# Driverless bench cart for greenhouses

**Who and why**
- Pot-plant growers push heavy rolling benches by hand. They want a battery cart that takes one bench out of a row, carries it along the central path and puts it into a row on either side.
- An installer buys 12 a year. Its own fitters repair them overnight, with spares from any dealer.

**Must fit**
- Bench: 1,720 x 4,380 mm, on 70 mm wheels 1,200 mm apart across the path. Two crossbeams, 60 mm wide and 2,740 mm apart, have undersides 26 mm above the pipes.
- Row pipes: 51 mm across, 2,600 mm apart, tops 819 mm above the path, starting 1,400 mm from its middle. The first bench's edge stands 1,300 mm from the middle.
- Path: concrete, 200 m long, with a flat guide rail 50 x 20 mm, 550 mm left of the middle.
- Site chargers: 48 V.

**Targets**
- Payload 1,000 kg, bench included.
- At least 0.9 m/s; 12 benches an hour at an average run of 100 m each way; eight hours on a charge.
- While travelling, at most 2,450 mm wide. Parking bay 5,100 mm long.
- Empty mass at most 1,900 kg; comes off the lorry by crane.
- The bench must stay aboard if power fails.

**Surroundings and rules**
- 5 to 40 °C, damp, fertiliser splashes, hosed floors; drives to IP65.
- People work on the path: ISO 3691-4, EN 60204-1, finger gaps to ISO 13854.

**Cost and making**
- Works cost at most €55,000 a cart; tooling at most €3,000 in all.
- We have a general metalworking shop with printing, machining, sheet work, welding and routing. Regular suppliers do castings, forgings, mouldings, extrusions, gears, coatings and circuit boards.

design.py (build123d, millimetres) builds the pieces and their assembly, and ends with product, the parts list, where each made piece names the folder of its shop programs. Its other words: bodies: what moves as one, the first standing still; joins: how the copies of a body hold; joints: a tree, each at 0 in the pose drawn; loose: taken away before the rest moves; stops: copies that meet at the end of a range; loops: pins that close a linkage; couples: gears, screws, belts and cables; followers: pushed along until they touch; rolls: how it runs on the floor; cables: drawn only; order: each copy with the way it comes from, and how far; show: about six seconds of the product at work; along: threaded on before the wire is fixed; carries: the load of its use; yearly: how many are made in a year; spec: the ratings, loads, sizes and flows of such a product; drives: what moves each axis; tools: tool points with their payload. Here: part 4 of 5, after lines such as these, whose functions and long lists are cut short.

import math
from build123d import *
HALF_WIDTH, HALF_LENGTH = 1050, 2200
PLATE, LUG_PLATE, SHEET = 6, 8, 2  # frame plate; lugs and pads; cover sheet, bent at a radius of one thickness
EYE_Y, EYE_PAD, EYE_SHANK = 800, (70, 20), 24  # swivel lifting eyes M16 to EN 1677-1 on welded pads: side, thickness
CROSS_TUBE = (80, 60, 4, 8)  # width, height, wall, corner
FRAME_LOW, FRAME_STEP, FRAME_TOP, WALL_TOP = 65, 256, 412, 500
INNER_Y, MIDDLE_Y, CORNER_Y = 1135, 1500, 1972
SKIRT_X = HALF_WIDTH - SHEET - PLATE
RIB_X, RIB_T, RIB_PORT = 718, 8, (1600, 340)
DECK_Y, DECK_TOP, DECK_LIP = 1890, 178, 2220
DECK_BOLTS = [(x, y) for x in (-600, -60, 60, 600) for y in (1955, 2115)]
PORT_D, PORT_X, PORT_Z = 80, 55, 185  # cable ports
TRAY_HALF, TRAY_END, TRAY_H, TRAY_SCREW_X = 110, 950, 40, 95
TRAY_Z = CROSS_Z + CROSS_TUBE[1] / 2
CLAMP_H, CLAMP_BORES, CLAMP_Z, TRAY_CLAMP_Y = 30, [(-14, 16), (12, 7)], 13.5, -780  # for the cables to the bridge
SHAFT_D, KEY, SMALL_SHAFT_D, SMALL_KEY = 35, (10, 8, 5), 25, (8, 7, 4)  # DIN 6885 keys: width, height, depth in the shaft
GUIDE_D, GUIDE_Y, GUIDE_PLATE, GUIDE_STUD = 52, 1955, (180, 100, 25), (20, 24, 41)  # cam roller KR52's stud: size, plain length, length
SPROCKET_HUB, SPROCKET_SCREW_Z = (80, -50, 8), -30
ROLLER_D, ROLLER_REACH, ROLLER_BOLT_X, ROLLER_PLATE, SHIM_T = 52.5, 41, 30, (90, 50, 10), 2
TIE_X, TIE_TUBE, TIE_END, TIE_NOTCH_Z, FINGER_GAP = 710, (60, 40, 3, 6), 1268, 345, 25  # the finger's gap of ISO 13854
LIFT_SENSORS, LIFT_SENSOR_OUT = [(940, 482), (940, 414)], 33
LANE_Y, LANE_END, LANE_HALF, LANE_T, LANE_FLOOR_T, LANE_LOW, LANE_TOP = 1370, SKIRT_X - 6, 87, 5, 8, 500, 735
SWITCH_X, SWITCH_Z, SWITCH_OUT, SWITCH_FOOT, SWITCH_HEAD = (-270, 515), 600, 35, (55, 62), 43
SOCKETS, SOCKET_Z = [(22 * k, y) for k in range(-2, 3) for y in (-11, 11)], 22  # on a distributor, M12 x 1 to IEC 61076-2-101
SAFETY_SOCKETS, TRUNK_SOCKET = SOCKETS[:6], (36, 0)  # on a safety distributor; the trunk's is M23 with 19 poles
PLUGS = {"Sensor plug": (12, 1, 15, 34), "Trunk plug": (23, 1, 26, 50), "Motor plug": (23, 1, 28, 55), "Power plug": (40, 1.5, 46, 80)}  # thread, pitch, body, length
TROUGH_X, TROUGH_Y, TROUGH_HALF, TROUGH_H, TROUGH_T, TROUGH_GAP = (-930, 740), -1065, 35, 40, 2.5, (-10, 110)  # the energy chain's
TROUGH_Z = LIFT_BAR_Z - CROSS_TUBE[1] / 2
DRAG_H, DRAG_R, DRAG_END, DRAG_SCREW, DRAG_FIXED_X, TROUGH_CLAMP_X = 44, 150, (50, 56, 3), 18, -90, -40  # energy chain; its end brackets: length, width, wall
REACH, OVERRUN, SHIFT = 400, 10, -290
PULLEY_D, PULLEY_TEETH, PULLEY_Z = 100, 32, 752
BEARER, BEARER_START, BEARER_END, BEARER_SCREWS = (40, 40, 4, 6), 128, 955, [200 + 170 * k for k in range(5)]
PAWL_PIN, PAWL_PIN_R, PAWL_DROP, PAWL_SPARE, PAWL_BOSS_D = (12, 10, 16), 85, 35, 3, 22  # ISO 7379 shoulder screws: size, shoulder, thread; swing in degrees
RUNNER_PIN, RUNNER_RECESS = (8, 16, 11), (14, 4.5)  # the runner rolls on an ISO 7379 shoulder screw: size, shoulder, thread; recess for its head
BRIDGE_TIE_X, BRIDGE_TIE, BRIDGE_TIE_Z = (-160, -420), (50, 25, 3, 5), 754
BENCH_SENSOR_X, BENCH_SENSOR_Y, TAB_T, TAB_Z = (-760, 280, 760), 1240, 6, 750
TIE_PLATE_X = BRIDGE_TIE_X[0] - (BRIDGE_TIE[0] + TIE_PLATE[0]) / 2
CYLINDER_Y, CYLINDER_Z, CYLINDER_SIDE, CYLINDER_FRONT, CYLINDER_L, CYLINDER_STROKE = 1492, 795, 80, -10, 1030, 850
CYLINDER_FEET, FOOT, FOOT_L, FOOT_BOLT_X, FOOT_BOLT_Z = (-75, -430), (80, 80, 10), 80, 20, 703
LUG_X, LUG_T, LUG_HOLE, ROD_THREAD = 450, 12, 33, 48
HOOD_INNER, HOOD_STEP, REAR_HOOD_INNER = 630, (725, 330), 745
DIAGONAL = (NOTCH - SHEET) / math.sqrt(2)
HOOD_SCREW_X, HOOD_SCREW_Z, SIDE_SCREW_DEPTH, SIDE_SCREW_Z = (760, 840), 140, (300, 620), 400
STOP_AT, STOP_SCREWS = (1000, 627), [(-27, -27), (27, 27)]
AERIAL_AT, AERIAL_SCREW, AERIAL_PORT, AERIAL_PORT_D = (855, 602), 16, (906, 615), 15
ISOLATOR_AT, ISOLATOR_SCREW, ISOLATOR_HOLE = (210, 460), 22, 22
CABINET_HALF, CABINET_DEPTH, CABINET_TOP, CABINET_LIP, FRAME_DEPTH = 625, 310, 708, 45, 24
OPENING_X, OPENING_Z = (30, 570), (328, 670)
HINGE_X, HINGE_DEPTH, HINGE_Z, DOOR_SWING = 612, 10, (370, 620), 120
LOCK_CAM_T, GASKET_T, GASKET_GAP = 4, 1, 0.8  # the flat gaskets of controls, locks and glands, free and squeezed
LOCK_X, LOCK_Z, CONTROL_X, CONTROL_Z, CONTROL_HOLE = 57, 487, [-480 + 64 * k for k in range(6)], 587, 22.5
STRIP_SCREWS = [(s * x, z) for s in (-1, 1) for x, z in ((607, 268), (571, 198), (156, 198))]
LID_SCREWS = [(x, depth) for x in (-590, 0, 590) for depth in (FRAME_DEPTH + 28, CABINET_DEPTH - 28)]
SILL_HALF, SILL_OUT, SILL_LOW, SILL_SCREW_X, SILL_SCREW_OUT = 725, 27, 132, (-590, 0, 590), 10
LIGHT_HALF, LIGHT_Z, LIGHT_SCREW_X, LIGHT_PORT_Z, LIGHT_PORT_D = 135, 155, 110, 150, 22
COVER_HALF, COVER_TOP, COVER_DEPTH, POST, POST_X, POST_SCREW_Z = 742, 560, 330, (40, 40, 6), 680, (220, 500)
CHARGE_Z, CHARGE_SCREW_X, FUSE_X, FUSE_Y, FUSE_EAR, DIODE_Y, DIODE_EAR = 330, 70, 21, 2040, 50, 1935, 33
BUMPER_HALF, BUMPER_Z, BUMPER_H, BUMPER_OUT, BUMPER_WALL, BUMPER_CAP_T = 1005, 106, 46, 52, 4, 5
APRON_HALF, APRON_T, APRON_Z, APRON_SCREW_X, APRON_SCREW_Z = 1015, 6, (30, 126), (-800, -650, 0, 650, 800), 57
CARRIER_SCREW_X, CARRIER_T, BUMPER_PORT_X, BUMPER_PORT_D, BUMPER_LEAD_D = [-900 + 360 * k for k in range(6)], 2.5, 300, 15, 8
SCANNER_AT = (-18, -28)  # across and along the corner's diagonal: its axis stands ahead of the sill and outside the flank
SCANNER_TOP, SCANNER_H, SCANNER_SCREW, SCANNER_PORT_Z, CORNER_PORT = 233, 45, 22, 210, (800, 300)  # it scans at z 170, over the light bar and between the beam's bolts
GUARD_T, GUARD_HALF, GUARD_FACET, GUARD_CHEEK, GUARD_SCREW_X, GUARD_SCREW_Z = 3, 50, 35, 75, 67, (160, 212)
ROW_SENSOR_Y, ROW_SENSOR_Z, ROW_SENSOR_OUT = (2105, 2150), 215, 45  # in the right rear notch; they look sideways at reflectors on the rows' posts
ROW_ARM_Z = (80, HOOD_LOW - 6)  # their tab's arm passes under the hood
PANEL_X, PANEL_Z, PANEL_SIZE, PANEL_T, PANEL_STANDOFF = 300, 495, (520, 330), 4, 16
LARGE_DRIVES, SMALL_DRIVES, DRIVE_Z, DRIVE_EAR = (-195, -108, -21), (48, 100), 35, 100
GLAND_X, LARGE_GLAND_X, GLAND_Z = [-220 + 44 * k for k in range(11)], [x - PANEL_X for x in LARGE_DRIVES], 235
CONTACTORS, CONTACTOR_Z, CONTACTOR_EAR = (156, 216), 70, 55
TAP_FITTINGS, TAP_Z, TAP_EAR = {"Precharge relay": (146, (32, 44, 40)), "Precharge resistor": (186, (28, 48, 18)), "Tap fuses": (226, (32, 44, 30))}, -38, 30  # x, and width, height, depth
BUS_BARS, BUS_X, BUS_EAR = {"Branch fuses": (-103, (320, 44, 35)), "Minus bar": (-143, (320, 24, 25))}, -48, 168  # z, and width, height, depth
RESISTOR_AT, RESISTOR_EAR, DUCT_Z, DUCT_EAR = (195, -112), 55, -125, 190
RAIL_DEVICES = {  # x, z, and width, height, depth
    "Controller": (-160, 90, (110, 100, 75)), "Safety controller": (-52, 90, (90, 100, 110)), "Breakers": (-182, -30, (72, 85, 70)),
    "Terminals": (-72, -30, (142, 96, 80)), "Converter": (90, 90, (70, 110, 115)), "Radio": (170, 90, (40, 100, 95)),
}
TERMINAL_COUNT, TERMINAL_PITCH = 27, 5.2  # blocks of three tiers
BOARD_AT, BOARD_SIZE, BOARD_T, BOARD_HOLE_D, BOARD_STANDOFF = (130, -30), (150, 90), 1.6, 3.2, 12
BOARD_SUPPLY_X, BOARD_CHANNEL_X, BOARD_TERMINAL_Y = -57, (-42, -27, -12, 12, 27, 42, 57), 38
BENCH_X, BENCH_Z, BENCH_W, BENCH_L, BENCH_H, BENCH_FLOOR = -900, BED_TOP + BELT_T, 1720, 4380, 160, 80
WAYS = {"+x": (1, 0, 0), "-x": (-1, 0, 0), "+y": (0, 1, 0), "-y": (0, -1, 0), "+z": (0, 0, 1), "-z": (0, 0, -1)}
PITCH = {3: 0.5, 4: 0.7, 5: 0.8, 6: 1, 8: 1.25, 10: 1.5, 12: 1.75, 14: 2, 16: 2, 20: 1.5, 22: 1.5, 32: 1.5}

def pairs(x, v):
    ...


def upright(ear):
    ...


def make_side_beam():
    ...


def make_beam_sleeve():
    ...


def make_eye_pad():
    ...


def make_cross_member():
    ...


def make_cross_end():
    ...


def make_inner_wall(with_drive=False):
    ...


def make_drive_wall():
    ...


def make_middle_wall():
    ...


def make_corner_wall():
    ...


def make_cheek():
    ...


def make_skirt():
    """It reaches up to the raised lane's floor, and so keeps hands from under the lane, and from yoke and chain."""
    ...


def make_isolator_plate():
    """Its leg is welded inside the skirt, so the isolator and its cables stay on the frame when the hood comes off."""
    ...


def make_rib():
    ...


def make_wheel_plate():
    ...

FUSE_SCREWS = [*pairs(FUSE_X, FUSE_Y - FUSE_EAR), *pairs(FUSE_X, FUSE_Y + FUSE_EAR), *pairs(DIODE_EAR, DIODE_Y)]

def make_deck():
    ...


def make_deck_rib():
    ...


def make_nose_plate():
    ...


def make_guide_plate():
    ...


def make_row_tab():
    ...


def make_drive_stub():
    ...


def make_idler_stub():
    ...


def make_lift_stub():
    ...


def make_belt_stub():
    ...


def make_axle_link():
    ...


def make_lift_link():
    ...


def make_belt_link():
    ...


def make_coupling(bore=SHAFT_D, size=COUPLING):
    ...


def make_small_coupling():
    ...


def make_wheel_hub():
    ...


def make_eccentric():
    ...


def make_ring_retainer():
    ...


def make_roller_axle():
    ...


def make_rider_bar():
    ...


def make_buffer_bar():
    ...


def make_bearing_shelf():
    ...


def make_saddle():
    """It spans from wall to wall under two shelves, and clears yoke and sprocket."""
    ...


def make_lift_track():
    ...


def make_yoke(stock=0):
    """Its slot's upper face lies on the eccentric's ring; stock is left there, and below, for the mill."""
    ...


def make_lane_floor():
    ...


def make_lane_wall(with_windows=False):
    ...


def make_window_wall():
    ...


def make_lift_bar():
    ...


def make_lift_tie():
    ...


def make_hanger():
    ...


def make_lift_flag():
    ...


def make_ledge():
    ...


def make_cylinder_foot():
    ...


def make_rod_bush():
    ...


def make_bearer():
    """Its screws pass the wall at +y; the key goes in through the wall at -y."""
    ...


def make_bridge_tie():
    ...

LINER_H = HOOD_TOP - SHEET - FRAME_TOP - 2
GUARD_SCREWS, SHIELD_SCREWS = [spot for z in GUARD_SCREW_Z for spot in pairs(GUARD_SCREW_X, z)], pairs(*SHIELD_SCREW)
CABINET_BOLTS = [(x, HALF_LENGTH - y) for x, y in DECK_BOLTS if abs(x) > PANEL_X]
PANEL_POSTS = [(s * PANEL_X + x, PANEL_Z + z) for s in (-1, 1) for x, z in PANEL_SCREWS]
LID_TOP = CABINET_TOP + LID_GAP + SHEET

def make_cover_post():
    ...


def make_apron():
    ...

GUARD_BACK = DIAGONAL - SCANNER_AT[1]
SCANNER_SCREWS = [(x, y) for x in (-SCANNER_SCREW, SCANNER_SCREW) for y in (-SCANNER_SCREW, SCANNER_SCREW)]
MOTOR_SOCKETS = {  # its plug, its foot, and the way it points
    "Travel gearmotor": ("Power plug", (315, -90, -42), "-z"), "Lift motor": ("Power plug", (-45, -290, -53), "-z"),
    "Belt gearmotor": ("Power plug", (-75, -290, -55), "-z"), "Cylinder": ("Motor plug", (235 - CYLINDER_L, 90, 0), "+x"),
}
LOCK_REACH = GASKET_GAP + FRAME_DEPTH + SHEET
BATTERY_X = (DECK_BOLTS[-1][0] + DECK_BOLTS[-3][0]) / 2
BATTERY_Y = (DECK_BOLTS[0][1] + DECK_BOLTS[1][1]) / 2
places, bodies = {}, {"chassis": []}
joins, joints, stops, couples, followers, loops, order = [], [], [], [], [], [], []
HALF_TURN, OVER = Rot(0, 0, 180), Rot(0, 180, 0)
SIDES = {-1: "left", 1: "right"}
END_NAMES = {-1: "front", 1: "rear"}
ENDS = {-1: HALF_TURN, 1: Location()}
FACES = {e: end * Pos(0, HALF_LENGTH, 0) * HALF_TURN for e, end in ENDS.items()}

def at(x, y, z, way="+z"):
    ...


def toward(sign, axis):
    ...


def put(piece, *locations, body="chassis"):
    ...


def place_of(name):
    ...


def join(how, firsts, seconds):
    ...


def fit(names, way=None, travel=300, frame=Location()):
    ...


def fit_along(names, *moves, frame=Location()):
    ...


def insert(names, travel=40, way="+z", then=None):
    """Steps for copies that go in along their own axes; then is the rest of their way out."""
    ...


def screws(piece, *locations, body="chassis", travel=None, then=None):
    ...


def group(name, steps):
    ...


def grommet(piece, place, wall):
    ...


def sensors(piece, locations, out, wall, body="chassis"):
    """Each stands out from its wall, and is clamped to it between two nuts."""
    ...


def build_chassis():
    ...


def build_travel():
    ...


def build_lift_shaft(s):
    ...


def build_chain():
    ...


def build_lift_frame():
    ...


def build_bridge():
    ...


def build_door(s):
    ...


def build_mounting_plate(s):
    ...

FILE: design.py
def build_cabinet():
    face = FACES[-1]
    shell, front = put("Cabinet shell", face), put("Cabinet front", face)
    sides = put("Cabinet side", *[face * Pos(x, 0, 0) for x in (-CABINET_HALF, CABINET_HALF - SHEET)])
    pins = [name for s, side in SIDES.items() for name in put(f"{side.title()} hinge pin", *[face * Pos(s * HINGE_X, HINGE_DEPTH, z) for z in HINGE_Z])]
    collars = put("Seal collar", *[face * Pos(s * sum(OPENING_X) / 2, 0, sum(OPENING_Z) / 2) * turn for s in SIDES for turn in (Location(), OVER)])
    nuts = put("Standoff M5x6", *[face * Pos(x, y, CABINET_TOP - SHEET) for x, y in LID_SCREWS])  # the lid stops on them
    posts = put("Standoff M6x16", *[face * at(x, CABINET_DEPTH, z, "-y") for x, z in PANEL_POSTS])
    spacers = put("Standoff M5x24", *[face * at(x, FRAME_DEPTH + SHEET, z, "-y") for x, z in STRIP_SCREWS])
    join("weld", shell + front, sides)
    join("weld", front, shell + pins + collars)
    join("press", front, nuts[::2] + spacers)
    join("press", shell, nuts[1::2] + posts)
    steps = fit(shell) + fit(sides[:1], "-x") + fit(sides[1:], "+x") + fit(front, "-y") + fit(pins + collars[::2], "-y", 40) + fit(collars[1::2], "-y", 40) + insert(nuts + posts + spacers, 30, "-z")
    for piece, row in (("Gland", GLAND_X), ("Large gland", LARGE_GLAND_X)):
        seats = [face * at(x, CABINET_DEPTH, GLAND_Z, "+y") for x in row]
        steps += insert(put(f"{piece} gasket", *seats)) + insert(put(piece, *[seat * Pos(0, 0, GASKET_GAP) for seat in seats]))
        steps += insert(put(f"{piece} nut", *[face * at(x, CABINET_DEPTH - SHEET, GLAND_Z, "-y") for x in row]), 100, then=(0, 0, 550))
    steps = group("cabinet", steps) + fit(["@cabinet"], "+z", 600) + screws("Cap screw M6x10", *[face * Pos(x, y, DECK_TOP + SHEET) for x, y in CABINET_BOLTS])
    for s in SIDES:
        steps += build_mounting_plate(s) + build_door(s)
    steps += fit(put("Dark strip", face), "-y", 60) + screws("Button screw M5x10", *[face * at(x, 0, z, "-y") for x, z in STRIP_SCREWS])
    lid, seal, spots = put("Lid", face), put("Lid seal", face), [face * Pos(x, y, LID_TOP) for x, y in LID_SCREWS]
    join("glue", lid, seal)
    steps += group("sealed lid", fit(lid) + fit(seal, "-z", 60)) + fit(["@sealed lid"], "+z", 100)
    return steps + insert(put("Sealing washer M5", *spots)) + screws("Button screw M5x8", *[spot * Pos(0, 0, 1) for spot in spots])


def build_batteries():
    face = FACES[1]
    steps = fit(put("Battery", *[Pos(s * BATTERY_X, BATTERY_Y, DECK_TOP) for s in SIDES]), "+z", 400)
    steps += screws("Cap screw M6x10", *[Pos(x, y, DECK_TOP + 4) for x, y in DECK_BOLTS])
    steps += fit(put("Main fuse", Pos(FUSE_X, FUSE_Y, DECK_TOP)) + put("Charge fuse", Pos(-FUSE_X, FUSE_Y, DECK_TOP)) + put("Charge diode", Pos(0, DIODE_Y, DECK_TOP)), "+z", 400)
    steps += screws("Cap screw M6x10", *[Pos(x, y, DECK_TOP + 3) for x, y in FUSE_SCREWS])
    cover = fit(put("Battery cover", face)) + insert(put("Charge contacts", face * at(0, 0, CHARGE_Z, "-y")))
    cover += screws("Button screw M6x12", *[face * at(x, SHEET, z, "+y") for x, z in pairs(CHARGE_SCREW_X, CHARGE_Z)])
    return steps + group("rear cover", cover) + fit(["@rear cover"], "+z", 450) + screws("Button screw M6x8", *[face * at(x, 0, z, "-y") for v in POST_SCREW_Z for x, z in pairs(POST_X, v)])


def notch_frame(e, s):
    return FACES[e] * Pos(s * (HALF_WIDTH - SHEET), SHEET, 0) * Rot(0, 0, s * 45)


def build_hood(e, s):
    """The hood at the end e, on the side s as seen from in front of that end."""
    face, name, middle = FACES[e], f"{SIDES[-e * s]} {END_NAMES[e]} hood", FRAME_TOP + 2 + LINER_H / 2
    first = e < 0 and s > 0
    hood = put(name.capitalize(), face)
    panel = put("Isolator panel" if first else "Side panel", face * Pos(s * (HALF_WIDTH - SHEET / 2) - SHEET / 2, 0, 0))
    flip = face * Pos(0, 0, middle) * (OVER if s < 0 else Location())
    liner = put("Stepped liner", flip) if e < 0 else put("Flat liner", flip * Pos(REAR_HOOD_INNER, 0, 0))
    notch = put("Scanner liner" if s > 0 else "Notch liner", notch_frame(e, s))
    join("weld", hood, panel + liner + notch)
    join("weld", panel, notch)
    steps = fit(hood) + fit(liner, "-z", 300) + fit(notch, "-z", 200) + fit(panel, toward(s, "x"), 100, face)
    stop = face * at(s * STOP_AT[0], 0, STOP_AT[1], "-y")
    steps += fit(put("Stop base", stop) + put("Stop lid", stop) + put("Stop button", stop), "+z", 50, stop)
    steps += screws("Cap screw M4x10", *[stop * at(x, y, -SHEET, "-z") for x, y in STOP_SCREWS], travel=280, then=(0, 0, -600))
    fixings = screws("Button screw M6x8", *[face * at(s * x, 0, HOOD_SCREW_Z, "-y") for x in HOOD_SCREW_X], *[face * at(s * HALF_WIDTH, depth, SIDE_SCREW_Z, toward(s, "x")) for depth in SIDE_SCREW_DEPTH])
    if not first:
        return group(name, steps) + fit([f"@{name}"], "+z" if e > 0 > s else "-y", 750, face) + fixings
    aerial, switch = face * at(AERIAL_AT[0], 0, AERIAL_AT[1], "-y"), face * at(SKIRT_X, *ISOLATOR_AT, "+x")
    steps += grommet("Small grommet", face * at(AERIAL_PORT[0], SHEET, AERIAL_PORT[1], "-y"), hood[0])
    steps += insert(put("Aerial", aerial)) + screws("Cap screw M4x10", *[aerial * at(x, y, -SHEET, "-z") for x, y in upright(AERIAL_SCREW)])
    isolator = insert(put("Isolator", switch), 40, "-z") + screws("Button screw M5x12", *[switch * Pos(x, y, 0) for x, y in pairs(ISOLATOR_SCREW, 0)])
    join("press", ["Isolator-1"], ["Isolator knob-1"])
    return isolator + group(name, steps) + fit_along([f"@{name}"], ("-y", 400), ("+z", 400)) + fixings + insert(put("Isolator knob", switch))


def build_scanner(e):
    place, name = notch_frame(e, 1) * Pos(*SCANNER_AT, 0), f"{END_NAMES[e]} scanner"
    head = place * Pos(0, 0, SCANNER_TOP)
    fixings = lambda spots: screws("Cap screw M6x10", *[place * at(x, GUARD_BACK - GUARD_T, z, "-y") for x, z in spots])
    making = fit(put("Scanner guard", place)) + fit(put("Scanner", head) + put("Scanner optics", head), "-z", 100)
    making += screws("Button screw M5x10", *[head * Pos(x, y, GUARD_T) for x, y in SCANNER_SCREWS])
    steps = grommet("Light grommet", place * at(0, GUARD_BACK + PLATE, SCANNER_PORT_Z, "-y"), f"Scanner liner-{len(places['Scanner'])}")
    steps += fit(put("Scanner shield", place), "-y", 200, place) + fixings(SHIELD_SCREWS)
    return steps + group(name, making) + fit([f"@{name}"], "-y", 300, place) + fixings(GUARD_SCREWS)


def build_bumper(e):
    face, name = FACES[e], END_NAMES[e]
    place = face * at(0, SHEET - APRON_T, BUMPER_Z, "-y")
    apron = put("Apron", face)
    steps = fit(apron, "-y", 60, face) + screws("Button screw M6x12", *[face * at(x, SHEET - APRON_T, APRON_SCREW_Z, "-y") for x in APRON_SCREW_X])
    carrier, rubber, strip = put("Bumper carrier", place), put("Bumper", place), put("Contact strip", place * Pos(0, 0, 12 + BUMPER_WALL))
    caps = put("Bumper cap", *[place * turn * Pos(BUMPER_HALF, 0, 0) for turn in ENDS.values()])
    join("glue", rubber, strip + caps)
    steps += insert(carrier) + screws("Button screw M5x8", *[place * Pos(x, 0, CARRIER_T) for x in CARRIER_SCREW_X])
    grommets = put("Bumper grommet", place * Pos(-BUMPER_PORT_X, 0, -APRON_T - PLATE)) + put("Light grommet", face * at(0, SHEET + PLATE, LIGHT_PORT_Z, "-y"))
    join("snap", grommets, [f"Nose plate-{len(places['Apron'])}"])
    steps += insert(grommets, 25)
    steps += fit(rubber, "+x", 2 * BUMPER_HALF + 20) + fit(strip, "+x", 2 * BUMPER_HALF + 20) + insert(caps, 20, "+x")
    light = face * at(0, -SILL_OUT, LIGHT_Z, "-y")
    making = fit(put("Sill", face)) + insert(put("Light bar", light)) + screws("Cap screw M4x10", *[light * at(x, y, -SHEET, "-z") for x, y in pairs(LIGHT_SCREW_X, 0)])
    steps += group(f"{name} sill", making) + fit([f"@{name} sill"], "-y", 80, face)
    return steps + screws("Button screw M5x8", *[face * Pos(x, -SILL_SCREW_OUT, DECK_TOP + SHEET) for x in SILL_SCREW_X])


def load_bench():
    bench = put("Bench", Pos(BENCH_X, 0, BENCH_Z), body="bench")
    return fit(bench + put("Bench liner", Pos(BENCH_X, 0, BENCH_Z + BENCH_FLOOR), body="bench"), "+z", 200)


order += build_chassis() + build_travel()
order += sensors("Sensor", [at(x, INNER_Y + PLATE + LIFT_SENSOR_OUT, z, "+y") for x, z in LIFT_SENSORS], LIFT_SENSOR_OUT, PLATE)
order += build_lift_shaft(1) + build_lift_shaft(-1) + build_chain()
order += build_lift_frame() + build_bridge()
order += sensors("Row photocell", [at(SKIRT_X + ROW_SENSOR_OUT, y, ROW_SENSOR_Z, "+x") for y in ROW_SENSOR_Y], ROW_SENSOR_OUT, TAB_T)
order += build_cabinet() + build_batteries()
for end_sign in ENDS:
    order += build_hood(end_sign, -1) + build_hood(end_sign, 1) + build_scanner(end_sign) + build_bumper(end_sign)
order += load_bench()


# Supply rails
#   48 V traction: two 100 Ah batteries in parallel, each with its management and thermistors; 150 A fuse, isolator, two contactors in series; 25 mm2, 110 A at the peak.
#   The first contactor closes, a relay charges the drives through a 10 A fuse and 10 ohm (5 A), and then the second closes.
#   Each drive has its own fuse on the bus bar, and its own lead to the minus bar: 80 A and 16 mm2, 50 A and 10 mm2 twice, 20 A and 4 mm2 twice.
#   The travel drive's chopper feeds the brake resistor. Neither pole is tied to the frame.
#   Charging, 40 A: the contacts feed the batteries through a blocking diode, so they are dead off the charger, and a 50 A fuse.
# Loads
#   Travel motor, brake, encoder: first large drive (55 A, 110 A for seconds), hybrid cable with 10 mm2 cores, M40 plug.
#   Lift motor, brake, encoder: second large drive (28 A, 45 A at the peak), hybrid cable with 6 mm2 cores, M40 plug.
#   Belt motor, brake, encoder: third large drive (36 A, 47 A at the peak), hybrid cable with 6 mm2 cores through the energy chain, M40 plug.
#   Each cylinder's motor, brake, encoder: a small drive (10 A, 20 A at the peak), hybrid cable with 2.5 mm2 cores, M23 plug.
#   The five brakes and the light bars are switched by the driver board (4 A), from a safe relay output (6 A) of the safety controller.
#   Stop buttons, bumper strip, scanner and light bar of each end: its safety distributor and 17 of 19 cores, to the terminals.
#   The safety controller reads each of these devices on inputs of its own, and the contactors' mirror contacts; it drops contactors, precharge relay and brakes.
#   Switch boxes: lane distributors, one lane to each channel of the safety controller, which allows travel only with the bridge at home.
#   Aerial: coaxial lead to the radio. Door controls: one loom to the terminals, which take 67 cores in all.
# Cable ties hold the cables to tray, walls and bridge; they are left out

BLACK, RED, GREY, BLUE = "black rubber", "red rubber", "dark grey rubber", "blue rubber"
cables = []


def cable(d, finish, *route, frame=Location()):
    """A route of points, each on the body named before it; a corner is rounded to its fourth number, or to 3.5 diameters."""
    body, points, radii = "chassis", [], []
    for item in route:
        if isinstance(item, str):
            body = item
        else:
            points.append((body, (frame * Pos(item[:3])).position))
            radii.append(item[3] if len(item) > 3 else 3.5 * d)
    legs = [b - a for (_, a), (_, b) in zip(points, points[1:])]
    corners = list(zip(legs[:1] + legs, legs + legs[-1:]))
    wanted = [r * math.tan(math.radians(a.get_angle(b)) / 2) for r, (a, b) in zip(radii, corners)]
    room = [1, *[min(1, (leg.length - 1) / (a + b + 0.01)) for leg, a, b in zip(legs, wanted, wanted[1:])], 1]
    through = []
    for k, ((body, p), (a, b)) in enumerate(zip(points, corners)):
        back = wanted[k] * min(room[k:k + 2])
        for way, side in ((a.normalized(), -1), (b.normalized(), 1))[:1 + (back > 0.5)]:
            through.append([body, [round(v, 1) for v in p + way * side * back], [round(v, 3) for v in way]])
    cables.append({"d": d, "finish": finish, "through": through})


FITTINGS_Y = CABINET_DEPTH - PANEL_STANDOFF - PANEL_T - HALF_LENGTH


def fitting(s, x, z, out):
    return (s * PANEL_X + x, FITTINGS_Y - out, PANEL_Z + z)


def screw(device, k, row):
    """The k-th terminal screw from the middle of a device on a rail, in its upper (1) or lower (-1) row."""
    x, z, (_, h, depth) = RAIL_DEVICES[device]
    return fitting(1, x + (2 * TERMINAL_PITCH if device == "Terminals" else 9) * k, z + 0.4 * h * row, 0.7 * depth)


def terminal(k):
    return screw("Terminals", 2 * k - 6, -1)


def tap(piece, x, z):
    """A terminal of a fitting under the contactors."""
    middle, size = TAP_FITTINGS[piece]
    return fitting(-1, middle + x, TAP_Z + z, size[2])


def bus(piece, x, out=0):
    z, size = BUS_BARS[piece]
    return fitting(-1, x, z, size[2] + out)


def jumper(d, finish, start, end, out):
    """From one terminal to another, standing out so far from the mounting plates."""
    cable(d, finish, start, (start[0], FITTINGS_Y - out, start[2]), (end[0], FITTINGS_Y - out, end[2]), end)


def from_cabinet(gland, start):
    """Down from a fitting, and out through a gland."""
    y = FITTINGS_Y - 85 - gland % 4 * 13
    return [start, (start[0], y, GLAND_Z + 150), (GLAND_X[gland], y, GLAND_Z + 80), (GLAND_X[gland], y, GLAND_Z), (GLAND_X[gland], -1800, GLAND_Z)]


def duct_run(port, lane, layer, tray_x, d, end):
    """Through the front ports, along the tray's floor to y = end, or on through the rear ports."""
    x, z, floor = port * PORT_X + 17 * lane, PORT_Z + 9 * layer, TRAY_Z + SHEET + d / 2
    route = [(x, -MIDDLE_Y - 110, z), (x, 60 - INNER_Y, z), (tray_x, 70 - TRAY_END, floor), (tray_x, min(end, TRAY_END - 70), floor)]
    return route + [(x, INNER_Y - 60, z), (x, end, z)] * (end > TRAY_END)


DRAG_MOVING_X, DRAG_LOW = SHIFT + BRIDGE_TIE_X[1], TROUGH_Z + TROUGH_T + DRAG_H / 2


def drag_run(y):
    """From the energy chain's fixed end along the trough, and round its bend to its moving end: 1,250 long."""
    half, high = DRAG_END[0] / 2, DRAG_LOW + 2 * DRAG_R
    bend = DRAG_MOVING_X - half - 80 - DRAG_R
    return ["lift", (DRAG_FIXED_X - half, y, DRAG_LOW), "bridge", (bend, y, DRAG_LOW, DRAG_R), (bend, y, high, DRAG_R), (DRAG_MOVING_X - half, y, high)]


def to_bridge(port, lane, bore, out):
    """From the tray's clamp in a short loop, for the lift's stroke, to the trough's; then through the energy chain, and so far out of it."""
    (u, d), low, high = CLAMP_BORES[bore], TRAY_Z + SHEET + CLAMP_Z, TROUGH_Z + TROUGH_T + CLAMP_Z
    x, y, far = sum(TROUGH_GAP) / 2 + u, TROUGH_Y - u, TRAY_CLAMP_Y + 180
    loop = [(u, 70 - TRAY_END, low), (u, far, low, 120), "lift", (x, far, high, 120), (x, y, high), (TROUGH_CLAMP_X - 20, y, high)]
    return [*duct_run(port, lane, 1, u, d, 0)[:2], *loop, *drag_run(y), (DRAG_MOVING_X + out, y, DRAG_LOW + 2 * DRAG_R)]


def socket(distributor_copy, k, out=0):
    return tuple((place_of(distributor_copy) * Pos(*SOCKETS[k], SOCKET_Z + PLUGS["Sensor plug"][3] + out)).position)


def plugged(distributor_copy, k, out=45):
    return [socket(distributor_copy, k, out), socket(distributor_copy, k)]


def to_plug(plug, out):
    return [tuple((place_of(plug) * Pos(0, 0, PLUGS[plug[:-2]][3] + d)).position) for d in (out, 0)]


def wire_batteries():
    pole = lambda s, k, up=0: (s * BATTERY_X, BATTERY_Y + 70 * k, DECK_TOP + 268 + up)
    fuse = lambda s, k, up=0: (s * FUSE_X, FUSE_Y + 20 * k, DECK_TOP + 43 - 2 * k + up)
    diode = lambda k, up=0: (0, DIODE_Y + 8 * k, DECK_TOP + 38 - 2 * k + up)
    stud = lambda k, back=0: (SKIRT_X - 86 - back, ISOLATOR_AT[0] - HALF_LENGTH + 16 * k, ISOLATOR_AT[1])
    rib = lambda x, k: (x, -RIB_PORT[0] + 14 * k, RIB_PORT[1] - 16)
    for k, colour in ((1, RED), (-1, BLACK)):
        cable(11, colour, pole(-1, k), pole(-1, k, 50), pole(1, k, 50), pole(1, k))
    for s, d in ((1, 11), (-1, 8)):
        cable(d, RED, pole(s, 1, -5), (s * 220, BATTERY_Y + 90, 470), (s * 55, BATTERY_Y + 90, 470), (s * 55, BATTERY_Y + 60, 330), fuse(s, 1, 50), fuse(s, 1))
    cable(8, RED, fuse(-1, -1), fuse(-1, -1, 35), diode(1, 44), diode(1))
    cable(8, RED, diode(-1), diode(-1, 112), (0, 2100, CHARGE_Z), (30, 2140, CHARGE_Z), (30, HALF_LENGTH - 20, CHARGE_Z))
    cable(8, BLACK, (-30, HALF_LENGTH - 20, CHARGE_Z), (-30, 2150, CHARGE_Z), (-30, 2150, 470), (-30, BATTERY_Y - 40, 470), (90 - BATTERY_X, BATTERY_Y - 40, 470), pole(-1, -1, -5))
    forward = duct_run(-1, -1, 1, -80, 11, MIDDLE_Y + 110)[::-1]
    cable(11, RED, fuse(1, -1), fuse(1, -1, 60), (FUSE_X, 1860, DECK_TOP + 105), *forward, (0, -1660, 260), rib(600, 1), rib(820, 1), (850, -1800, ISOLATOR_AT[1]), stud(1, 90), stud(1))
    cable(11, RED, *from_cabinet(0, fitting(-1, CONTACTORS[1], CONTACTOR_Z - 45, 72)), (GLAND_X[0], -1700, 290), rib(560, -1), rib(790, -1), (810, -1800, ISOLATOR_AT[1]), stud(-1, 130), stud(-1))
    x, y, z = bus("Minus bar", BUS_X + 150, 85)
    route = [bus("Minus bar", BUS_X + 150), (x, y, z), (GLAND_X[1], y, GLAND_Z), (GLAND_X[1], -1800, GLAND_Z), *duct_run(-1, -1, -1, -66, 11, MIDDLE_Y + 110)]
    cable(11, BLACK, *route, (-40, 1860, 260), (-40, BATTERY_Y - 100, 260), (-40, BATTERY_Y - 100, 470), (90 - BATTERY_X, BATTERY_Y - 100, 470), pole(-1, -1, -5))


def wire_drives():
    row = LARGE_DRIVES + SMALL_DRIVES
    under = lambda x, out: fitting(-1, x, DRIVE_Z - 90, out)
    drives = [under(x, 100) for x in row]
    front = lambda k, z, out, x=0: fitting(-1, CONTACTORS[k] + x, CONTACTOR_Z + z, out)
    jumper(11, RED, front(1, 18, 86, 6), front(0, 18, 86, -6), 125)
    jumper(11, RED, front(0, -22, 90), bus("Branch fuses", BUS_X + 154), 145)
    for x, d in zip(row, (9, 7, 7, 5, 5)):
        inward = 1 if x < BUS_X else -1
        for colour, piece, u in ((RED, "Branch fuses", x + 6 * inward), (BLACK, "Minus bar", x + 18 * inward)):
            cable(d, colour, bus(piece, u), fitting(-1, u, BUS_BARS[piece][0], 72), under(u, 72))
    jumper(7, RED, front(1, -22, 90), tap("Tap fuses", 12, 16), 125)
    precharge = [front(1, 12, 86, -6), tap("Tap fuses", -12, 16), tap("Tap fuses", -12, -16), tap("Precharge resistor", 0, -22), tap("Precharge resistor", 0, 22), tap("Precharge relay", 12, 16), tap("Precharge relay", -12, 16), front(0, -22, 90, -10)]
    for start, end, out in zip(precharge[::2], precharge[1::2], (110, 55, 60, 110)):
        jumper(4, RED, start, end, out)
    jumper(8, GREY, fitting(-1, RESISTOR_AT[0], RESISTOR_AT[1] - 12, 50), fitting(-1, row[0] + 12, DRIVE_Z - 60, 140), 175)
    straight_out = lambda x, y, z: [(x, y, z), (x, y, GLAND_Z), (x, -1740, GLAND_Z)]
    cable(20, BLACK, *straight_out(*drives[0]), (LARGE_GLAND_X[0] + 250, -1690, 415), *to_plug("Power plug-1", 160))
    cable(16, BLACK, *straight_out(*drives[1]), (-PORT_X, -1690, PORT_Z + 9), *duct_run(-1, 0, 1, -34, 16, 480), (0, 640, 250), *to_plug("Power plug-2", 130))
    for e, k, way in ((-1, 1, [(GLAND_X[2], -1750, 330)]), (1, 2, duct_run(-1, 0, -1, -52, 12, 1700))):
        cable(12, BLACK, *from_cabinet(k + 1, drives[k + 2]), *way, (-200, e * 1700, 420), (-200, e * 1660, 560), "lift", *to_plug(f"Motor plug-{k}", 330))
    beside_tie = [(DRAG_MOVING_X + BRIDGE_TIE[0] / 2 + 8, y, BRIDGE_TIE_Z) for y in (-650, 600)]
    cable(16, BLACK, *straight_out(*drives[2])[:2], (LARGE_GLAND_X[2], -1780, GLAND_Z), (17 - PORT_X, -1720, PORT_Z + 9), *to_bridge(-1, 1, 0, 95), *beside_tie, *to_plug("Power plug-3", 130))


def wire_signals():
    ends, lanes = {-1: "Safety distributor-1", 1: "Safety distributor-2"}, {-1: "Distributor-2", 1: "Distributor-3"}
    at_rear, on_bridge = "Distributor-1", "Distributor-4"
    trunk = lambda k: from_cabinet(4 + k, terminal(k))
    cable(11, GREY, *trunk(0), (GLAND_X[4], -1720, 300), *to_plug("Trunk plug-1", 110))
    cable(11, GREY, *trunk(1), *duct_run(1, -1, -1, 40, 11, MIDDLE_Y + 140), *to_plug("Trunk plug-2", 110))
    cable(7, GREY, *trunk(2), *duct_run(1, 0, -1, 56, 7, MIDDLE_Y + 120), *plugged(at_rear, 0, 110))
    cable(7, GREY, *trunk(3), (GLAND_X[7], -1720, 400), "lift", *plugged(lanes[-1], 9, 100))
    cable(7, GREY, *trunk(4), *duct_run(1, 1, 1, 72, 7, 700), (72, 850, 420), "lift", (84, 1000, 576), *plugged(lanes[1], 9, 50))
    route = to_bridge(1, -1, 1, 140)
    cable(7, GREY, *trunk(5), *route, (*route[-1][:2], socket(on_bridge, 9, 45)[2]), *plugged(on_bridge, 9))
    cable(DRAG_H, "black plastic", *drag_run(TROUGH_Y))  # the energy chain's links
    x, z = AERIAL_AT[0], AERIAL_AT[1] - 48
    aerial = [(800, -RIB_PORT[0], RIB_PORT[1] + 4), (AERIAL_PORT[0], -1900, AERIAL_PORT[1]), (AERIAL_PORT[0], -HALF_LENGTH - 22, AERIAL_PORT[1]), (AERIAL_PORT[0] - 4, -HALF_LENGTH - 16, z - 34), (x, -HALF_LENGTH - 14, z - 34), (x, -HALF_LENGTH - 14, z)]
    cable(6, BLACK, *from_cabinet(10, screw("Radio", 1.5, -1)), (GLAND_X[10], -1700, 344), (520, -RIB_PORT[0], RIB_PORT[1] + 4), *aerial)
    for e, face in FACES.items():
        world = lambda *points: [tuple((face * Pos(p)).position) for p in points]
        port = HALF_LENGTH - RIB_PORT[0]
        for s in SIDES:
            route = world((s * STOP_AT[0], 0, STOP_AT[1]), (s * STOP_AT[0], 300, STOP_AT[1]), (s * 850, port, RIB_PORT[1] + 20), (s * 600, port, RIB_PORT[1] + 20))
            cable(5, BLACK, *route, *plugged(ends[e], 1 if s > 0 else 0, 60))
        route = [tuple((notch_frame(e, 1) * Pos(SCANNER_AT[0], y, SCANNER_PORT_Z)).position) for y in (SCANNER_AT[1] + 55, DIAGONAL + 45)]
        route += world(*[(CORNER_PORT[0], depth, CORNER_PORT[1]) for depth in (190, 300)], (830, port + 16, RIB_PORT[1] + 6), (600, port + 16, RIB_PORT[1] + 6))
        cable(6, BLACK, *route, *plugged(ends[e], 3))
        route = world((-BUMPER_PORT_X, -20, BUMPER_Z), (-BUMPER_PORT_X, 350, BUMPER_Z), (-BUMPER_PORT_X, 400, 230))
        cable(4, BLACK, *route, *plugged(ends[e], 2, 80))
        route = world((0, -SILL_OUT, LIGHT_Z), (0, -8, LIGHT_PORT_Z), (0, 40, LIGHT_PORT_Z), (15 - BUMPER_PORT_X, 240, BUMPER_Z), (15 - BUMPER_PORT_X, 350, BUMPER_Z), (15 - BUMPER_PORT_X, 400, 230))
        cable(4, BLACK, *route, *plugged(ends[e], 4, 80))
        y, z = e * LANE_Y - LANE_HALF - LANE_T - SWITCH_OUT, SWITCH_Z + 25
        cable(5, BLACK, "lift", (SWITCH_X[1] - 25, y, z), (SWITCH_X[0] + 25, y, z))
        cable(5, BLACK, "lift", (SWITCH_X[0], y - 37, z), (SWITCH_X[0], y - 62, z), (-100, y - 62, z), *plugged(lanes[e], 1, 41))
    for k, y in enumerate(ROW_SENSOR_Y):
        back, (x, z) = SKIRT_X + ROW_SENSOR_OUT - 78, CORNER_PORT
        way = [*[(x + 4.4 * k - 2.2, CORNER_Y + v, z) for v in (40, -70)], *[(u, RIB_PORT[0] + 14 * k, RIB_PORT[1] - 12) for u in (830, 600)]]
        under = [(u, y, sum(ROW_ARM_Z) / 2) for u in (back - 20, x + 60)]
        cable(4, BLACK, (back, y, ROW_SENSOR_Z), (back - 20, y, ROW_SENSOR_Z), *under, *way, *plugged(at_rear, 5 + 2 * k, 70))
    for k, (x, z) in enumerate(LIFT_SENSORS):
        back = INNER_Y + PLATE + LIFT_SENSOR_OUT - 78
        lane = [(PORT_X + 17 * k - 8, y, PORT_Z + 23) for y in (860, MIDDLE_Y + 80)]
        cable(4, BLACK, (x, back, z), (x, back - 30, z), (900 - 8 * k, back - 30, z - 30), (900 - 8 * k, INNER_Y - 14, 330), (900 - 8 * k, INNER_Y - 14, 200 + 8 * k), (200, 1000, 200 + 8 * k), (160, 860, PORT_Z + 23), *lane, *plugged(at_rear, 8 + k, 90))
    for k, x in enumerate(BENCH_SENSOR_X):
        low, y = TAB_Z - 75, -BENCH_SENSOR_Y + 90 + 10 * k
        cable(4, BLACK, "bridge", (SHIFT + x, -BENCH_SENSOR_Y, TAB_Z - 43), (SHIFT + x, -BENCH_SENSOR_Y, low), (SHIFT + x, y, low), (SHIFT + TIE_PLATE_X + 8 * k - 8, y, low), *plugged(on_bridge, (1, 0, 3)[k], 30))


def wire_cabinet():
    back = lambda x, out=0, up=0: (x, 48 + out - HALF_LENGTH, CONTROL_Z + up)
    for a, b in zip(CONTROL_X, CONTROL_X[1:]):
        cable(4, BLUE, "left door", back(a + 4), back(a + 4, 22), back(b - 4, 22), back(b - 4))
    x, y, z = terminal(6)
    cable(7, GREY, "left door", back(CONTROL_X[1], 0, -4), back(CONTROL_X[1], 36, -4), (-530, 84 - HALF_LENGTH, 480), "chassis", (-530, FITTINGS_Y - 190, 350), (x, FITTINGS_Y - 190, 350), (x, y - 60, z), (x, y, z))
    drives = [fitting(-1, x, DRIVE_Z + 36, 136) for x in LARGE_DRIVES + SMALL_DRIVES]
    contactors = [fitting(-1, x, CONTACTOR_Z + 35, 80) for x in CONTACTORS]
    board = lambda x, row: fitting(1, BOARD_AT[0] + x, BOARD_AT[1] + row * BOARD_TERMINAL_Y, BOARD_STANDOFF + 8)
    for colour, start, end in ((RED, tap("Tap fuses", 12, -16), screw("Breakers", -3, 1)), (RED, screw("Breakers", -3, -1), screw("Converter", -2, -1)), (BLACK, bus("Minus bar", 65), screw("Converter", 0, -1))):
        jumper(5, colour, start, end, 190)
    leads = [(screw("Converter", 2, -1), screw("Breakers", 0, 1)), (screw("Breakers", 3, -1), screw("Terminals", -5, 1)), (screw("Breakers", 1, -1), screw("Controller", -5, -1)), (screw("Breakers", 2, -1), screw("Safety controller", -2, -1))]
    leads += [(screw("Controller", -4, -1), screw("Terminals", -4, 1)), (screw("Controller", 5, 1), screw("Radio", 0, 1)), (screw("Controller", -5, 1), drives[-1]), (screw("Safety controller", -1, -1), screw("Terminals", 0, 1))]
    leads += [(screw("Safety controller", k, 1), contactor) for k, contactor in enumerate(contactors)] + [(screw("Safety controller", 2, -1), board(BOARD_SUPPLY_X, -1))]
    leads += [(screw("Safety controller", k - 2, 1), (x + 20, y, z)) for k, (x, y, z) in enumerate(contactors)]  # mirror contacts
    leads += [(screw("Safety controller", -4, -1), tap("Precharge relay", 12, -16)), (screw("Safety controller", -4, 1), screw("Controller", 4, 1))]
    leads += [((a[0] + 6, *a[1:]), (b[0] - 6, *b[1:])) for a, b in zip(drives, drives[1:])]  # field bus
    loads = [(x, y - 4, z - 58) for x, y, z in drives] + [screw("Terminals", k, 1) for k in (3, 4)]
    for k, (x, load) in enumerate(zip(BOARD_CHANNEL_X, loads)):
        leads += [(screw("Controller", k - 2, -1), board(x, 1)), (board(x, -1), load)]
    for k, (start, end) in enumerate(leads):
        jumper(3, BLUE, start, end, 152 + k % 8 * 4)


wire_batteries()
wire_drives()
wire_signals()
wire_cabinet()


# Materials and finishes

MILD, S355, C45, DC01, GALVANISED = "mild steel S235", "structural steel S355", "steel C45", "steel DC01", "galvanised steel DX51D"
STAINLESS, ALUMINIUM = "stainless steel 304", "aluminium 6061-T6"
BLACK_PAINT, ARM_PAINT, BLUE_PAINT, GREY_PAINT = "#26282b paint", "#2f363d paint", "#0a52bd paint", "#d2d6d6 paint"
ZINC, HOT_DIP, BLACKENED = "zinc steel", "#8f9ea6 zinc steel", "blackened steel"
MADE = [
    (S355, BLACK_PAINT, ["Side beam"]),
    (MILD, BLACK_PAINT, ["Beam sleeve", "Cross member", "Cross end", "Inner wall", "Drive wall", "Middle wall", "Corner wall", "Cheek", "Skirt", "Rib", "Wheel plate", "Deck", "Deck rib", "Nose plate", "Guide plate", "Row tab", "Bearing shelf", "Saddle", "Cover post", "Apron", "Eye pad", "Isolator plate"]),
    (S355, BLACK_PAINT, ["Lift track"]),
    (C45, ZINC, ["Drive stub", "Idler stub", "Lift stub", "Belt stub", "Wheel hub", "Eccentric", "Coupling", "Small coupling", "Roller axle", "Rider bar", "Buffer bar", "Rod bush"]),
    (C45, HOT_DIP, ["Axle link", "Lift link", "Belt link"]),
    (S355, ZINC, ["Yoke", "Ring retainer"]),
    (MILD, HOT_DIP, ["Lane floor", "Lane wall", "Window wall", "Lift bar", "Lift tie", "Hanger", "Lift flag", "Ledge", "Cylinder foot", "Bearer", "Bridge tie", "Torque lug", "Bearing lug", "Tie plate", "Sensor tab", "Carrying tube", "Tube nose", "Bulkhead", "Trough", "Drag pad", "Pawl boss"]),
    (MILD, ZINC, ["Conduit", "Tension cam", "Power plate", "Control plate"]),
    (MILD, ARM_PAINT, ["Outer arm plate", "Inner arm plate", "Bed bar", "Keel", "Bearing pad", "Cam stop", "Dog", "Arm flag"]),
    (S355, ARM_PAINT, ["Arm track", "Rod lug"]),
    (ALUMINIUM, "aluminium", ["Belt roller"]),
    ("aluminium 6063-T6", "black anodised aluminium", ["Bumper carrier"]),
    ("HDPE", "light grey plastic", ["Slide bed"]),
    ("rubber NBR", "black rubber", ["Buffer"]),
    ("acetal (POM)", "light grey plastic", ["Scraper", "Chain rider", "Pawl runner"]),
    (DC01, BLUE_PAINT, ["Right front hood", "Left front hood", "Right rear hood", "Left rear hood", "Side panel", "Isolator panel", "Stepped liner", "Flat liner", "Notch liner", "Lid", "Sill", "Battery cover"]),
    (MILD, BLUE_PAINT, ["Scanner liner"]),
    (DC01, GREY_PAINT, ["Cabinet shell", "Cabinet side", "Cabinet front", "Seal collar", "Left door", "Right door"]),
    (DC01, "#34363a paint", ["Dark strip"]),
    (GALVANISED, ZINC, ["Cable tray"]),
    (STAINLESS, "stainless steel", ["Scanner guard", "Scanner shield", "Scraper clamp", "Roller shim", "Pawl"]),
    ("rubber EPDM", "#303236 rubber", ["Bumper", "Bumper cap"]),
    ("FR4", "green", ["Driver board"]),
]
STANDARDS = {"Bolt": "ISO4017", "Button screw": "ISO7380", "Cap screw": "ISO4762", "Countersunk screw": "ISO10642", "Set screw": "ISO4026", "Lock nut": "ISO7040", "Thin nut": "ISO4035", "Washer": "ISO7089", "Standoff": "STANDOFF"}


def thread(d, start, end, male=False, pitch=None):
    return {"male": male, "d": d, "pitch": pitch or PITCH[d], "from": list(start), "to": list(end)}


def tapped(d, spots, start, end):
    return [thread(d, (x, y, start), (x, y, end)) for x, y in spots]


def bought(name, finish, grams, threads=None, **more):
    return {"bought": name, "finish": finish, "grams": grams, **({"threads": threads} if threads else {}), **more}


def hollow_thread(bore, d, z):
    return [thread(8, (-d / 2, 0, z), (-bore / 2, 0, z))]


def socket_thread(motor):
    plug, foot, way = MOTOR_SOCKETS[motor]
    return [thread(PLUGS[plug][0], foot, Vector(foot) + Vector(WAYS[way]) * 10, True, PLUGS[plug][1])]


def socket_threads(d, spots):
    return [thread(d, (x, y, SOCKET_Z), (x, y, SOCKET_Z + 10), True, 1) for x, y in spots]


def plug_thread(plug):
    return [thread(PLUGS[plug][0], (0, 0, 0), (0, 0, 11), pitch=PLUGS[plug][1])]


BARREL = [thread(22, (0, 0, 0), (0, 0, -16), True)]
SENSOR_THREAD = [thread(18, (0, 0, 0), (0, 0, -65), True, 1)]

UCP, UFL = "pillow block bearing UCP207, sealed", "flange bearing UFL005, sealed"
TYRE = "polyurethane tyre 200 x 80 - 140 on its steel band, 1300 kg"
TRAVEL = "bevel gear motor 48 V 2.2 kW, 15:1, 95 rpm, with brake, encoder and torque arm, IP65"
LIFT = "helical worm gear motor 48 V 1.1 kW, 95:1, 15 rpm, with brake, encoder and torque arm, IP65"
BELT = "worm gear motor 48 V 1.5 kW, 25:1, 57 rpm, with brake, encoder and torque arm, IP65"
CYLINDER = f"electric cylinder 48 V 0.4 kW, ball screw, {CYLINDER_STROKE} stroke, with brake and absolute encoder, IP65"
COMBINED, CAM, RING = "combined roller bearing 52.5 on flange plate", "cam roller bearing KR52, sealed", "ball bearing 6022-2RS"
SWIVEL = f"swivel lifting eye M16 x {EYE_SHANK} with captive key, EN 1677-1, working load 1500 kg in every direction (RUD VRS-F M16)"
SCANNER, STOP, LOCK, BENCH = "safety laser scanner 24 V 4 W, 270 degrees", "emergency stop button box, two channels, IP66", "quarter-turn lock, double bit", "rolling bench 1720 x 4380"
BOUGHT = {
    "Pillow block": bought(UCP, "#2d5a3c paint", 1250),
    "Pillow block ring": bought(UCP, "steel", 350, [thread(6, (24, 0, 20.5), (SHAFT_D / 2, 0, 20.5))]),
    "Flange bearing": bought(UFL, ZINC, 150),
    "Flange bearing ring": bought(UFL, "steel", 90, [thread(6, (18, 0, 21), (SMALL_SHAFT_D / 2, 0, 21))]),
    "Tyre band": bought(TYRE, "steel", 1720),
    "Tyre": bought(TYRE, "#a8642a rubber", 1250),
    "Guide stud": bought(CAM, "steel", 170, [thread(GUIDE_STUD[0], (0, 0, GUIDE_STUD[1]), (0, 0, GUIDE_STUD[2]), True)]),
    "Guide roller": bought(CAM, "steel", 280),
    "Roller stud": bought(COMBINED, ZINC, 560, tapped(10, pairs(ROLLER_BOLT_X, 0), 0, 10)),
    "Combined roller": bought(COMBINED, "steel", 200),
    "Eccentric inner ring": bought(RING, "steel", 700),
    "Eccentric outer ring": bought(RING, "steel", 1250),
    "Roller inner ring": {"bought": "BEARING 6002"},
    "Roller outer ring": {"bought": "BEARING 6002"},
    "Sprocket": bought("sprocket 16B-1, 18 teeth, hardened, bored and keyed 35", BLACKENED, 3200, hollow_thread(SHAFT_D, SPROCKET_HUB[0], SPROCKET_SCREW_Z)),
    "Chain": bought("roller chain 16B-1, 90 links, breaks at 60 kN", BLACKENED, 6200),
    "Belt": bought("toothed conveyor belt T10 x 60, polyurethane with steel cords, fabric on its teeth and a grip coat", "#2c9873 rubber", 1300, material="TPU"),
    "Drive pulley": bought("toothed pulley T10, 32 teeth, bored and keyed 25", "aluminium", 1150, [thread(10, (-PULLEY_D / 2, 0, 0), (-SMALL_SHAFT_D / 2, 0, 0))], material=ALUMINIUM),
    "Travel gearmotor": bought(TRAVEL, "#5b6770 paint", 42000, socket_thread("Travel gearmotor")),
    "Travel output": bought(TRAVEL, "steel", 1650, hollow_thread(SHAFT_D, 55, -74)),
    "Lift gearbox": bought(LIFT, "#a9b0a8 paint", 16000),
    "Lift motor": bought(LIFT, "black paint", 11000, socket_thread("Lift motor")),
    "Lift output": bought(LIFT, "steel", 1250, hollow_thread(SHAFT_D, 55, -56)),
    "Belt gearmotor": bought(BELT, "#3a3e42 paint", 21000, socket_thread("Belt gearmotor")),
    "Belt output": bought(BELT, "steel", 950, hollow_thread(SMALL_SHAFT_D, 42, -68)),
    "Cylinder": bought(CYLINDER, "#c9cbce paint", 14000, socket_thread("Cylinder") + [part for z in (-1, 1) for part in tapped(8, [(x - CYLINDER_FRONT + s * FOOT_BOLT_X, 0) for x in CYLINDER_FEET for s in SIDES], 40 * z, 26 * z)]),
    "Cylinder rod": bought(CYLINDER, "stainless steel", 2500, [thread(16, (0, 0, 0), (ROD_THREAD, 0, 0), True)]),
    "Sensor": bought("inductive sensor M18 x 1, 24 V, range 8", "stainless steel", 60, SENSOR_THREAD),
    "Photocell": bought("diffuse photocell M18 x 1, 24 V, range 200", "stainless steel", 50, SENSOR_THREAD),
    "Row photocell": bought("retro-reflective laser photocell M18 x 1, 24 V, range 2 m", "stainless steel", 50, SENSOR_THREAD),
    "Sensor nut": bought("lock nut M18 x 1", "stainless steel", 8, [thread(18, (0, 0, 0), (0, 0, 5), pitch=1)]),
    "Switch box": bought("inductive position switch in conduit box, 24 V, range 10", "#b4b2aa paint", 450),
    "Distributor": bought("sensor distributor box, 10 x M12, one with 8 poles for its trunk, 24 V", "dark grey plastic", 180, socket_threads(12, SOCKETS)),
    "Safety distributor": bought("safety distributor box, 6 x M12 with 8 poles, M23 with 19 poles for its trunk, 24 V", "dark grey plastic", 220, socket_threads(12, SAFETY_SOCKETS) + socket_threads(23, [TRUNK_SOCKET])),
    "Trunk plug": bought("keyed cable plug M23, 19 poles, IP67", "nickel", 90, plug_thread("Trunk plug")),
    "Sensor plug": bought("keyed cable plug M12, IP67", "black plastic", 10, plug_thread("Sensor plug")),
    "Socket cap": bought("sealing cap M12, IP67", "black plastic", 1.2, plug_thread("Sensor plug")),
    "Motor plug": bought("keyed hybrid motor plug M23, 30 A, IP67", "nickel", 110, plug_thread("Motor plug")),
    "Power plug": bought("keyed hybrid motor plug M40, 70 A, IP67", "nickel", 380, plug_thread("Power plug")),
    **{f"{name} plug": bought(f"ribbed tube end cap {w} x {h}", "black plastic", grams, material="LDPE") for name, (w, h, _, _), grams in (("Bar", CROSS_TUBE, 24), ("Tie", TIE_TUBE, 13), ("Bearer", BEARER, 9))},
    "Scanner": bought(SCANNER, "#b9bcb8 paint", 550, tapped(5, SCANNER_SCREWS, 0, -9)),
    "Scanner optics": bought(SCANNER, "black plastic", 120),
    "Contact strip": bought("safety contact strip 18 x 8, 24 V, with 8k2 end resistor", "black rubber", 200),
    "Stop base": bought(STOP, "black plastic", 90, tapped(4, STOP_SCREWS, 0, 9)),
    "Stop lid": bought(STOP, "#f2b300 plastic", 70),
    "Stop button": bought(STOP, "#e0281e plastic", 40),
    "Key switch": bought("key switch 22 mm, 24 V", "black plastic", 70, BARREL),
    "Lamp": bought("pilot lamp 22 mm, LED 24 V 0.5 W", "#1fc47a plastic", 30, BARREL),
    "Push button": bought("push button 22 mm, 24 V", "black plastic", 35, BARREL),
    "Rotary switch": bought("rotary switch 22 mm, 24 V", "#3c3e40 plastic", 80, BARREL),
    **{f"{name} gasket": bought(f"flat gasket {size} x 1", "black rubber", 0.3, material="rubber EPDM") for name, size in (("Panel", "22 x 29"), ("Gland", "20 x 24"), ("Large gland", "32 x 36"))},
    "Panel nut": bought("panel nut M22 x 1.5", "black plastic", 3, tapped(22, [(0, 0)], 0, 5)),
    "Lock": bought(LOCK, "black plastic", 30, [thread(22, (0, 0, 0), (0, 0, -24), True)]),
    "Lock insert": bought(LOCK, "chrome", 25, tapped(6, [(0, 0)], -LOCK_REACH - LOCK_CAM_T, -15)),
    "Lock cam": bought("cam with lead-ins for an 8 mm square", ZINC, 28, material=MILD),
    "Door seal": bought("door seal, self-adhesive EPDM sponge 12 x 8", "black rubber", 30, material="foam"),
    "Lid seal": bought("lid seal, self-adhesive EPDM sponge 15 x 6", "black rubber", 45, material="foam"),
    "Sealing washer M5": {"bought": "NYLON M5"},
    **{f"{side.title()} hinge {part}": bought(f"weld-on lift-off hinge, {side}, {part} leaf", GREY_PAINT, 45, material=MILD) for side in SIDES.values() for part in ("pin", "knuckle")},
    "Light bar": bought("LED signal bar 24 V 5 W, IP67", "#f2ffe6 plastic", 120, tapped(4, pairs(LIGHT_SCREW_X, 0), 0, 9)),
    "Aerial": bought("Wi-Fi stub aerial on its mount", "#bcc0c2 plastic", 110, tapped(4, upright(AERIAL_SCREW), 0, 9)),
    "Isolator": bought("battery isolator switch 48 V 250 A", "black plastic", 450, tapped(5, pairs(ISOLATOR_SCREW, 0), -PLATE, -16)),
    "Isolator knob": bought("push-in isolator handle, 8 mm square", "#c2142c plastic", 25),
    "Battery": bought("LiFePO4 battery 48 V 100 Ah, with protection and thermistors", "#2b2d30 plastic", 39000),
    "Main fuse": bought("fuse 150 A 58 V in its holder", "black plastic", 150),
    "Charge fuse": bought("fuse 50 A 58 V in its holder", "black plastic", 140),
    "Charge diode": bought("blocking diode module 100 V 80 A, isolated base", "black plastic", 110),
    "Charge contacts": bought("charging contact plate 48 V 40 A", "#2b2d30 plastic", 500, tapped(6, pairs(CHARGE_SCREW_X, 0), 0, 12)),
    "Large drive": bought("servo drive 48 V, 60 A rated, 120 A peak", "#3a3e42 paint", 1900),
    "Small drive": bought("servo drive 48 V, 12 A rated, 30 A peak", "#3a3e42 paint", 900),
    "Contactor": bought("contactor 48 V 150 A, coil 24 V, with mirror contact", "black plastic", 550),
    "Brake resistor": bought("brake resistor 2 ohm, with thermal cut-out", "aluminium", 350),
    "Precharge relay": bought("relay 60 V DC 10 A, coil 24 V, with mirror contact", "black plastic", 60),
    "Precharge resistor": bought("precharge resistor 10 ohm 50 W", "aluminium", 50),
    "Tap fuses": bought("two fuses 58 V, 15 A and 10 A, in their holder", "black plastic", 45),
    "Branch fuses": bought("covered bus bar with five fuses 58 V: 80, 50, 50, 20 and 20 A", "black plastic", 700),
    "Minus bar": bought("covered bus bar 150 A, seven studs", "black plastic", 400),
    "Top-hat rail": bought("top-hat rail 35 x 7.5", ZINC, 75),
    "Wiring duct": bought("slotted wiring duct 40 x 60", "grey plastic", 150),
    "Controller": bought("programmable controller 24 V", "#50585e plastic", 450),
    "Safety controller": bought("safety controller 24 V: 24 inputs for contacts, OSSD pairs and 8k2 contact strips, 4 safe relay outputs of 6 A", "#f2c400 plastic", 520),
    "Breakers": bought("four circuit breakers 60 V DC, one of 10 A and three of 6 A", "white plastic", 480),
    "Terminals": bought("row of 27 three-tier terminal blocks, 81 ways, 24 V", "grey plastic", 600),
    "Converter": bought("DC converter 48 V to 24 V 10 A", "aluminium", 800),
    "Radio": bought("Wi-Fi client 24 V", "#50585e plastic", 300),
    "Gland": bought("cable gland M20", "grey plastic", 12, [thread(20, (0, 0, 0), (0, 0, -14), True)]),
    "Gland nut": {"bought": "ISO4035 M20x1.5"},
    "Cable clamp": bought("twin cable clamp, rubber lined, for 6 to 16", "black plastic", 40),
    "Energy chain end": bought("end bracket for an energy chain 44 x 56, bend radius 150", "black plastic", 28, material="PA6-GF30"),
    "Shoulder screw": bought("shoulder screw ISO 7379 12 x 10, M10", "stainless steel", 35, [thread(10, (0, 0, 0), (0, 0, -PAWL_PIN[2]), True)], material=STAINLESS),
    "Runner screw": bought("shoulder screw ISO 7379 8 x 16, M6", "stainless steel", 14, [thread(6, (0, 0, 0), (0, 0, -RUNNER_PIN[2]), True)], material=STAINLESS),
    "Eye screw": bought(SWIVEL, ZINC, 100, [thread(16, (0, 0, 0), (0, 0, -EYE_SHANK), True)]),
    "Lifting eye": bought(SWIVEL, ZINC, 200),
    "Flange bolt M14x35": bought("serrated flange bolt DIN 6921 M14 x 35", "stainless steel", 68, [thread(14, (0, 0, 0), (0, 0, -35), True)], material=STAINLESS),
    "Large gland": bought("cable gland M32", "grey plastic", 25, [thread(32, (0, 0, 0), (0, 0, -14), True)]),
    "Large gland nut": bought("gland lock nut M32 x 1.5", "grey plastic", 6, tapped(32, [(0, 0)], 0, 7)),
    "Wall grommet": bought("grommet 80 x 6", "black rubber", 22, material="rubber EPDM"),
    "Rib grommet": bought("grommet 80 x 8", "black rubber", 25, material="rubber EPDM"),
    "Bumper grommet": bought("sleeve grommet 15 x 14.5", "black rubber", 3, material="rubber EPDM"),
    "Light grommet": bought("grommet 22 x 6", "black rubber", 3, material="rubber EPDM"),
    "Small grommet": bought("grommet 15 x 2", "black rubber", 1, material="rubber EPDM"),
    "Bench": bought(BENCH, "aluminium", 70000, prop=True),
    "Bench liner": bought(BENCH, "#c4c6ca plastic", 40000, prop=True),
    "Spring pin 12x55": bought("spring pin ISO 8752 12 x 55", BLACKENED, 32, material="spring steel"),
    "Spring pin 8x40": bought("spring pin ISO 8752 8 x 40", BLACKENED, 10, material="spring steel"),
    "Large washer M12": bought("large washer ISO 7093 13 x 37 x 3, black zinc-nickel plated", BLACKENED, 22, material=MILD),
    **{name: {"bought": f"parallel key DIN 6885 A {name[4:]}", "finish": "steel", "material": C45} for name in places if name.startswith("Key ") and name != "Key switch"},
    **{name: {"bought": f"{STANDARDS[kind]} {size}", "finish": "stainless steel"} for name in places for kind, _, size in [name.rpartition(" ")] if kind in STANDARDS},
}


def copies(piece, shape):
    return [place * shape for place in places[piece]]


if __name__ == "__main__":
    assembly = Compound(children=[
        *copies("Side beam", make_side_beam()),  # Side beam
        *copies("Beam sleeve", make_beam_sleeve()),  # Beam sleeve
        *copies("Cross member", make_cross_member()),  # Cross member
        *copies("Cross end", make_cross_end()),  # Cross end
        *copies("Inner wall", make_inner_wall()),  # Inner wall
        *copies("Drive wall", make_drive_wall()),  # Drive wall
        *copies("Middle wall", make_middle_wall()),  # Middle wall
        *copies("Corner wall", make_corner_wall()),  # Corner wall
        *copies("Cheek", make_cheek()),  # Cheek
        *copies("Skirt", make_skirt()),  # Skirt
        *copies("Rib", make_rib()),  # Rib
        *copies("Wheel plate", make_wheel_plate()),  # Wheel plate
        *copies("Deck", make_deck()),  # Deck
        *copies("Deck rib", make_deck_rib()),  # Deck rib
        *copies("Nose plate", make_nose_plate()),  # Nose plate
        *copies("Guide plate", make_guide_plate()),  # Guide plate
        *copies("Row tab", make_row_tab()),  # Row tab
        *copies("Bearing shelf", make_bearing_shelf()),  # Bearing shelf
        *copies("Saddle", make_saddle()),  # Saddle
        *copies("Cover post", make_cover_post()),  # Cover post
        *copies("Apron", make_apron()),  # Apron
        *copies("Eye pad", make_eye_pad()),  # Eye pad
        *copies("Isolator plate", make_isolator_plate()),  # Isolator plate
        *copies("Lift track", make_lift_track()),  # Lift track
        *copies("Drive stub", make_drive_stub()),  # Drive stub
        *copies("Idler stub", make_idler_stub()),  # Idler stub
        *copies("Lift stub", make_lift_stub()),  # Lift stub
        *copies("Belt stub", make_belt_stub()),  # Belt stub
        *copies("Wheel hub", make_wheel_hub()),  # Wheel hub
        *copies("Eccentric", make_eccentric()),  # Eccentric
        *copies("Coupling", make_coupling()),  # Coupling
        *copies("Small coupling", make_small_coupling()),  # Small coupling
        *copies("Roller axle", make_roller_axle()),  # Roller axle
        *copies("Rider bar", make_rider_bar()),  # Rider bar
        *copies("Buffer bar", make_buffer_bar()),  # Buffer bar
        *copies("Rod bush", make_rod_bush()),  # Rod bush
        *copies("Axle link", make_axle_link()),  # Axle link
        *copies("Lift link", make_lift_link()),  # Lift link
        *copies("Belt link", make_belt_link()),  # Belt link
        *copies("Yoke", make_yoke()),  # Yoke
        *copies("Ring retainer", make_ring_retainer()),  # Ring retainer
        *copies("Lane floor", make_lane_floor()),  # Lane floor
        *copies("Lane wall", make_lane_wall()),  # Lane wall
        *copies("Window wall", make_window_wall()),  # Window wall
        *copies("Lift bar", make_lift_bar()),  # Lift bar
        *copies("Lift tie", make_lift_tie()),  # Lift tie
        *copies("Hanger", make_hanger()),  # Hanger
        *copies("Lift flag", make_lift_flag()),  # Lift flag
        *copies("Ledge", make_ledge()),  # Ledge
        *copies("Cylinder foot", make_cylinder_foot()),  # Cylinder foot
        *copies("Bearer", make_bearer()),  # Bearer
        *copies("Bridge tie", make_bridge_tie()),  # Bridge tie
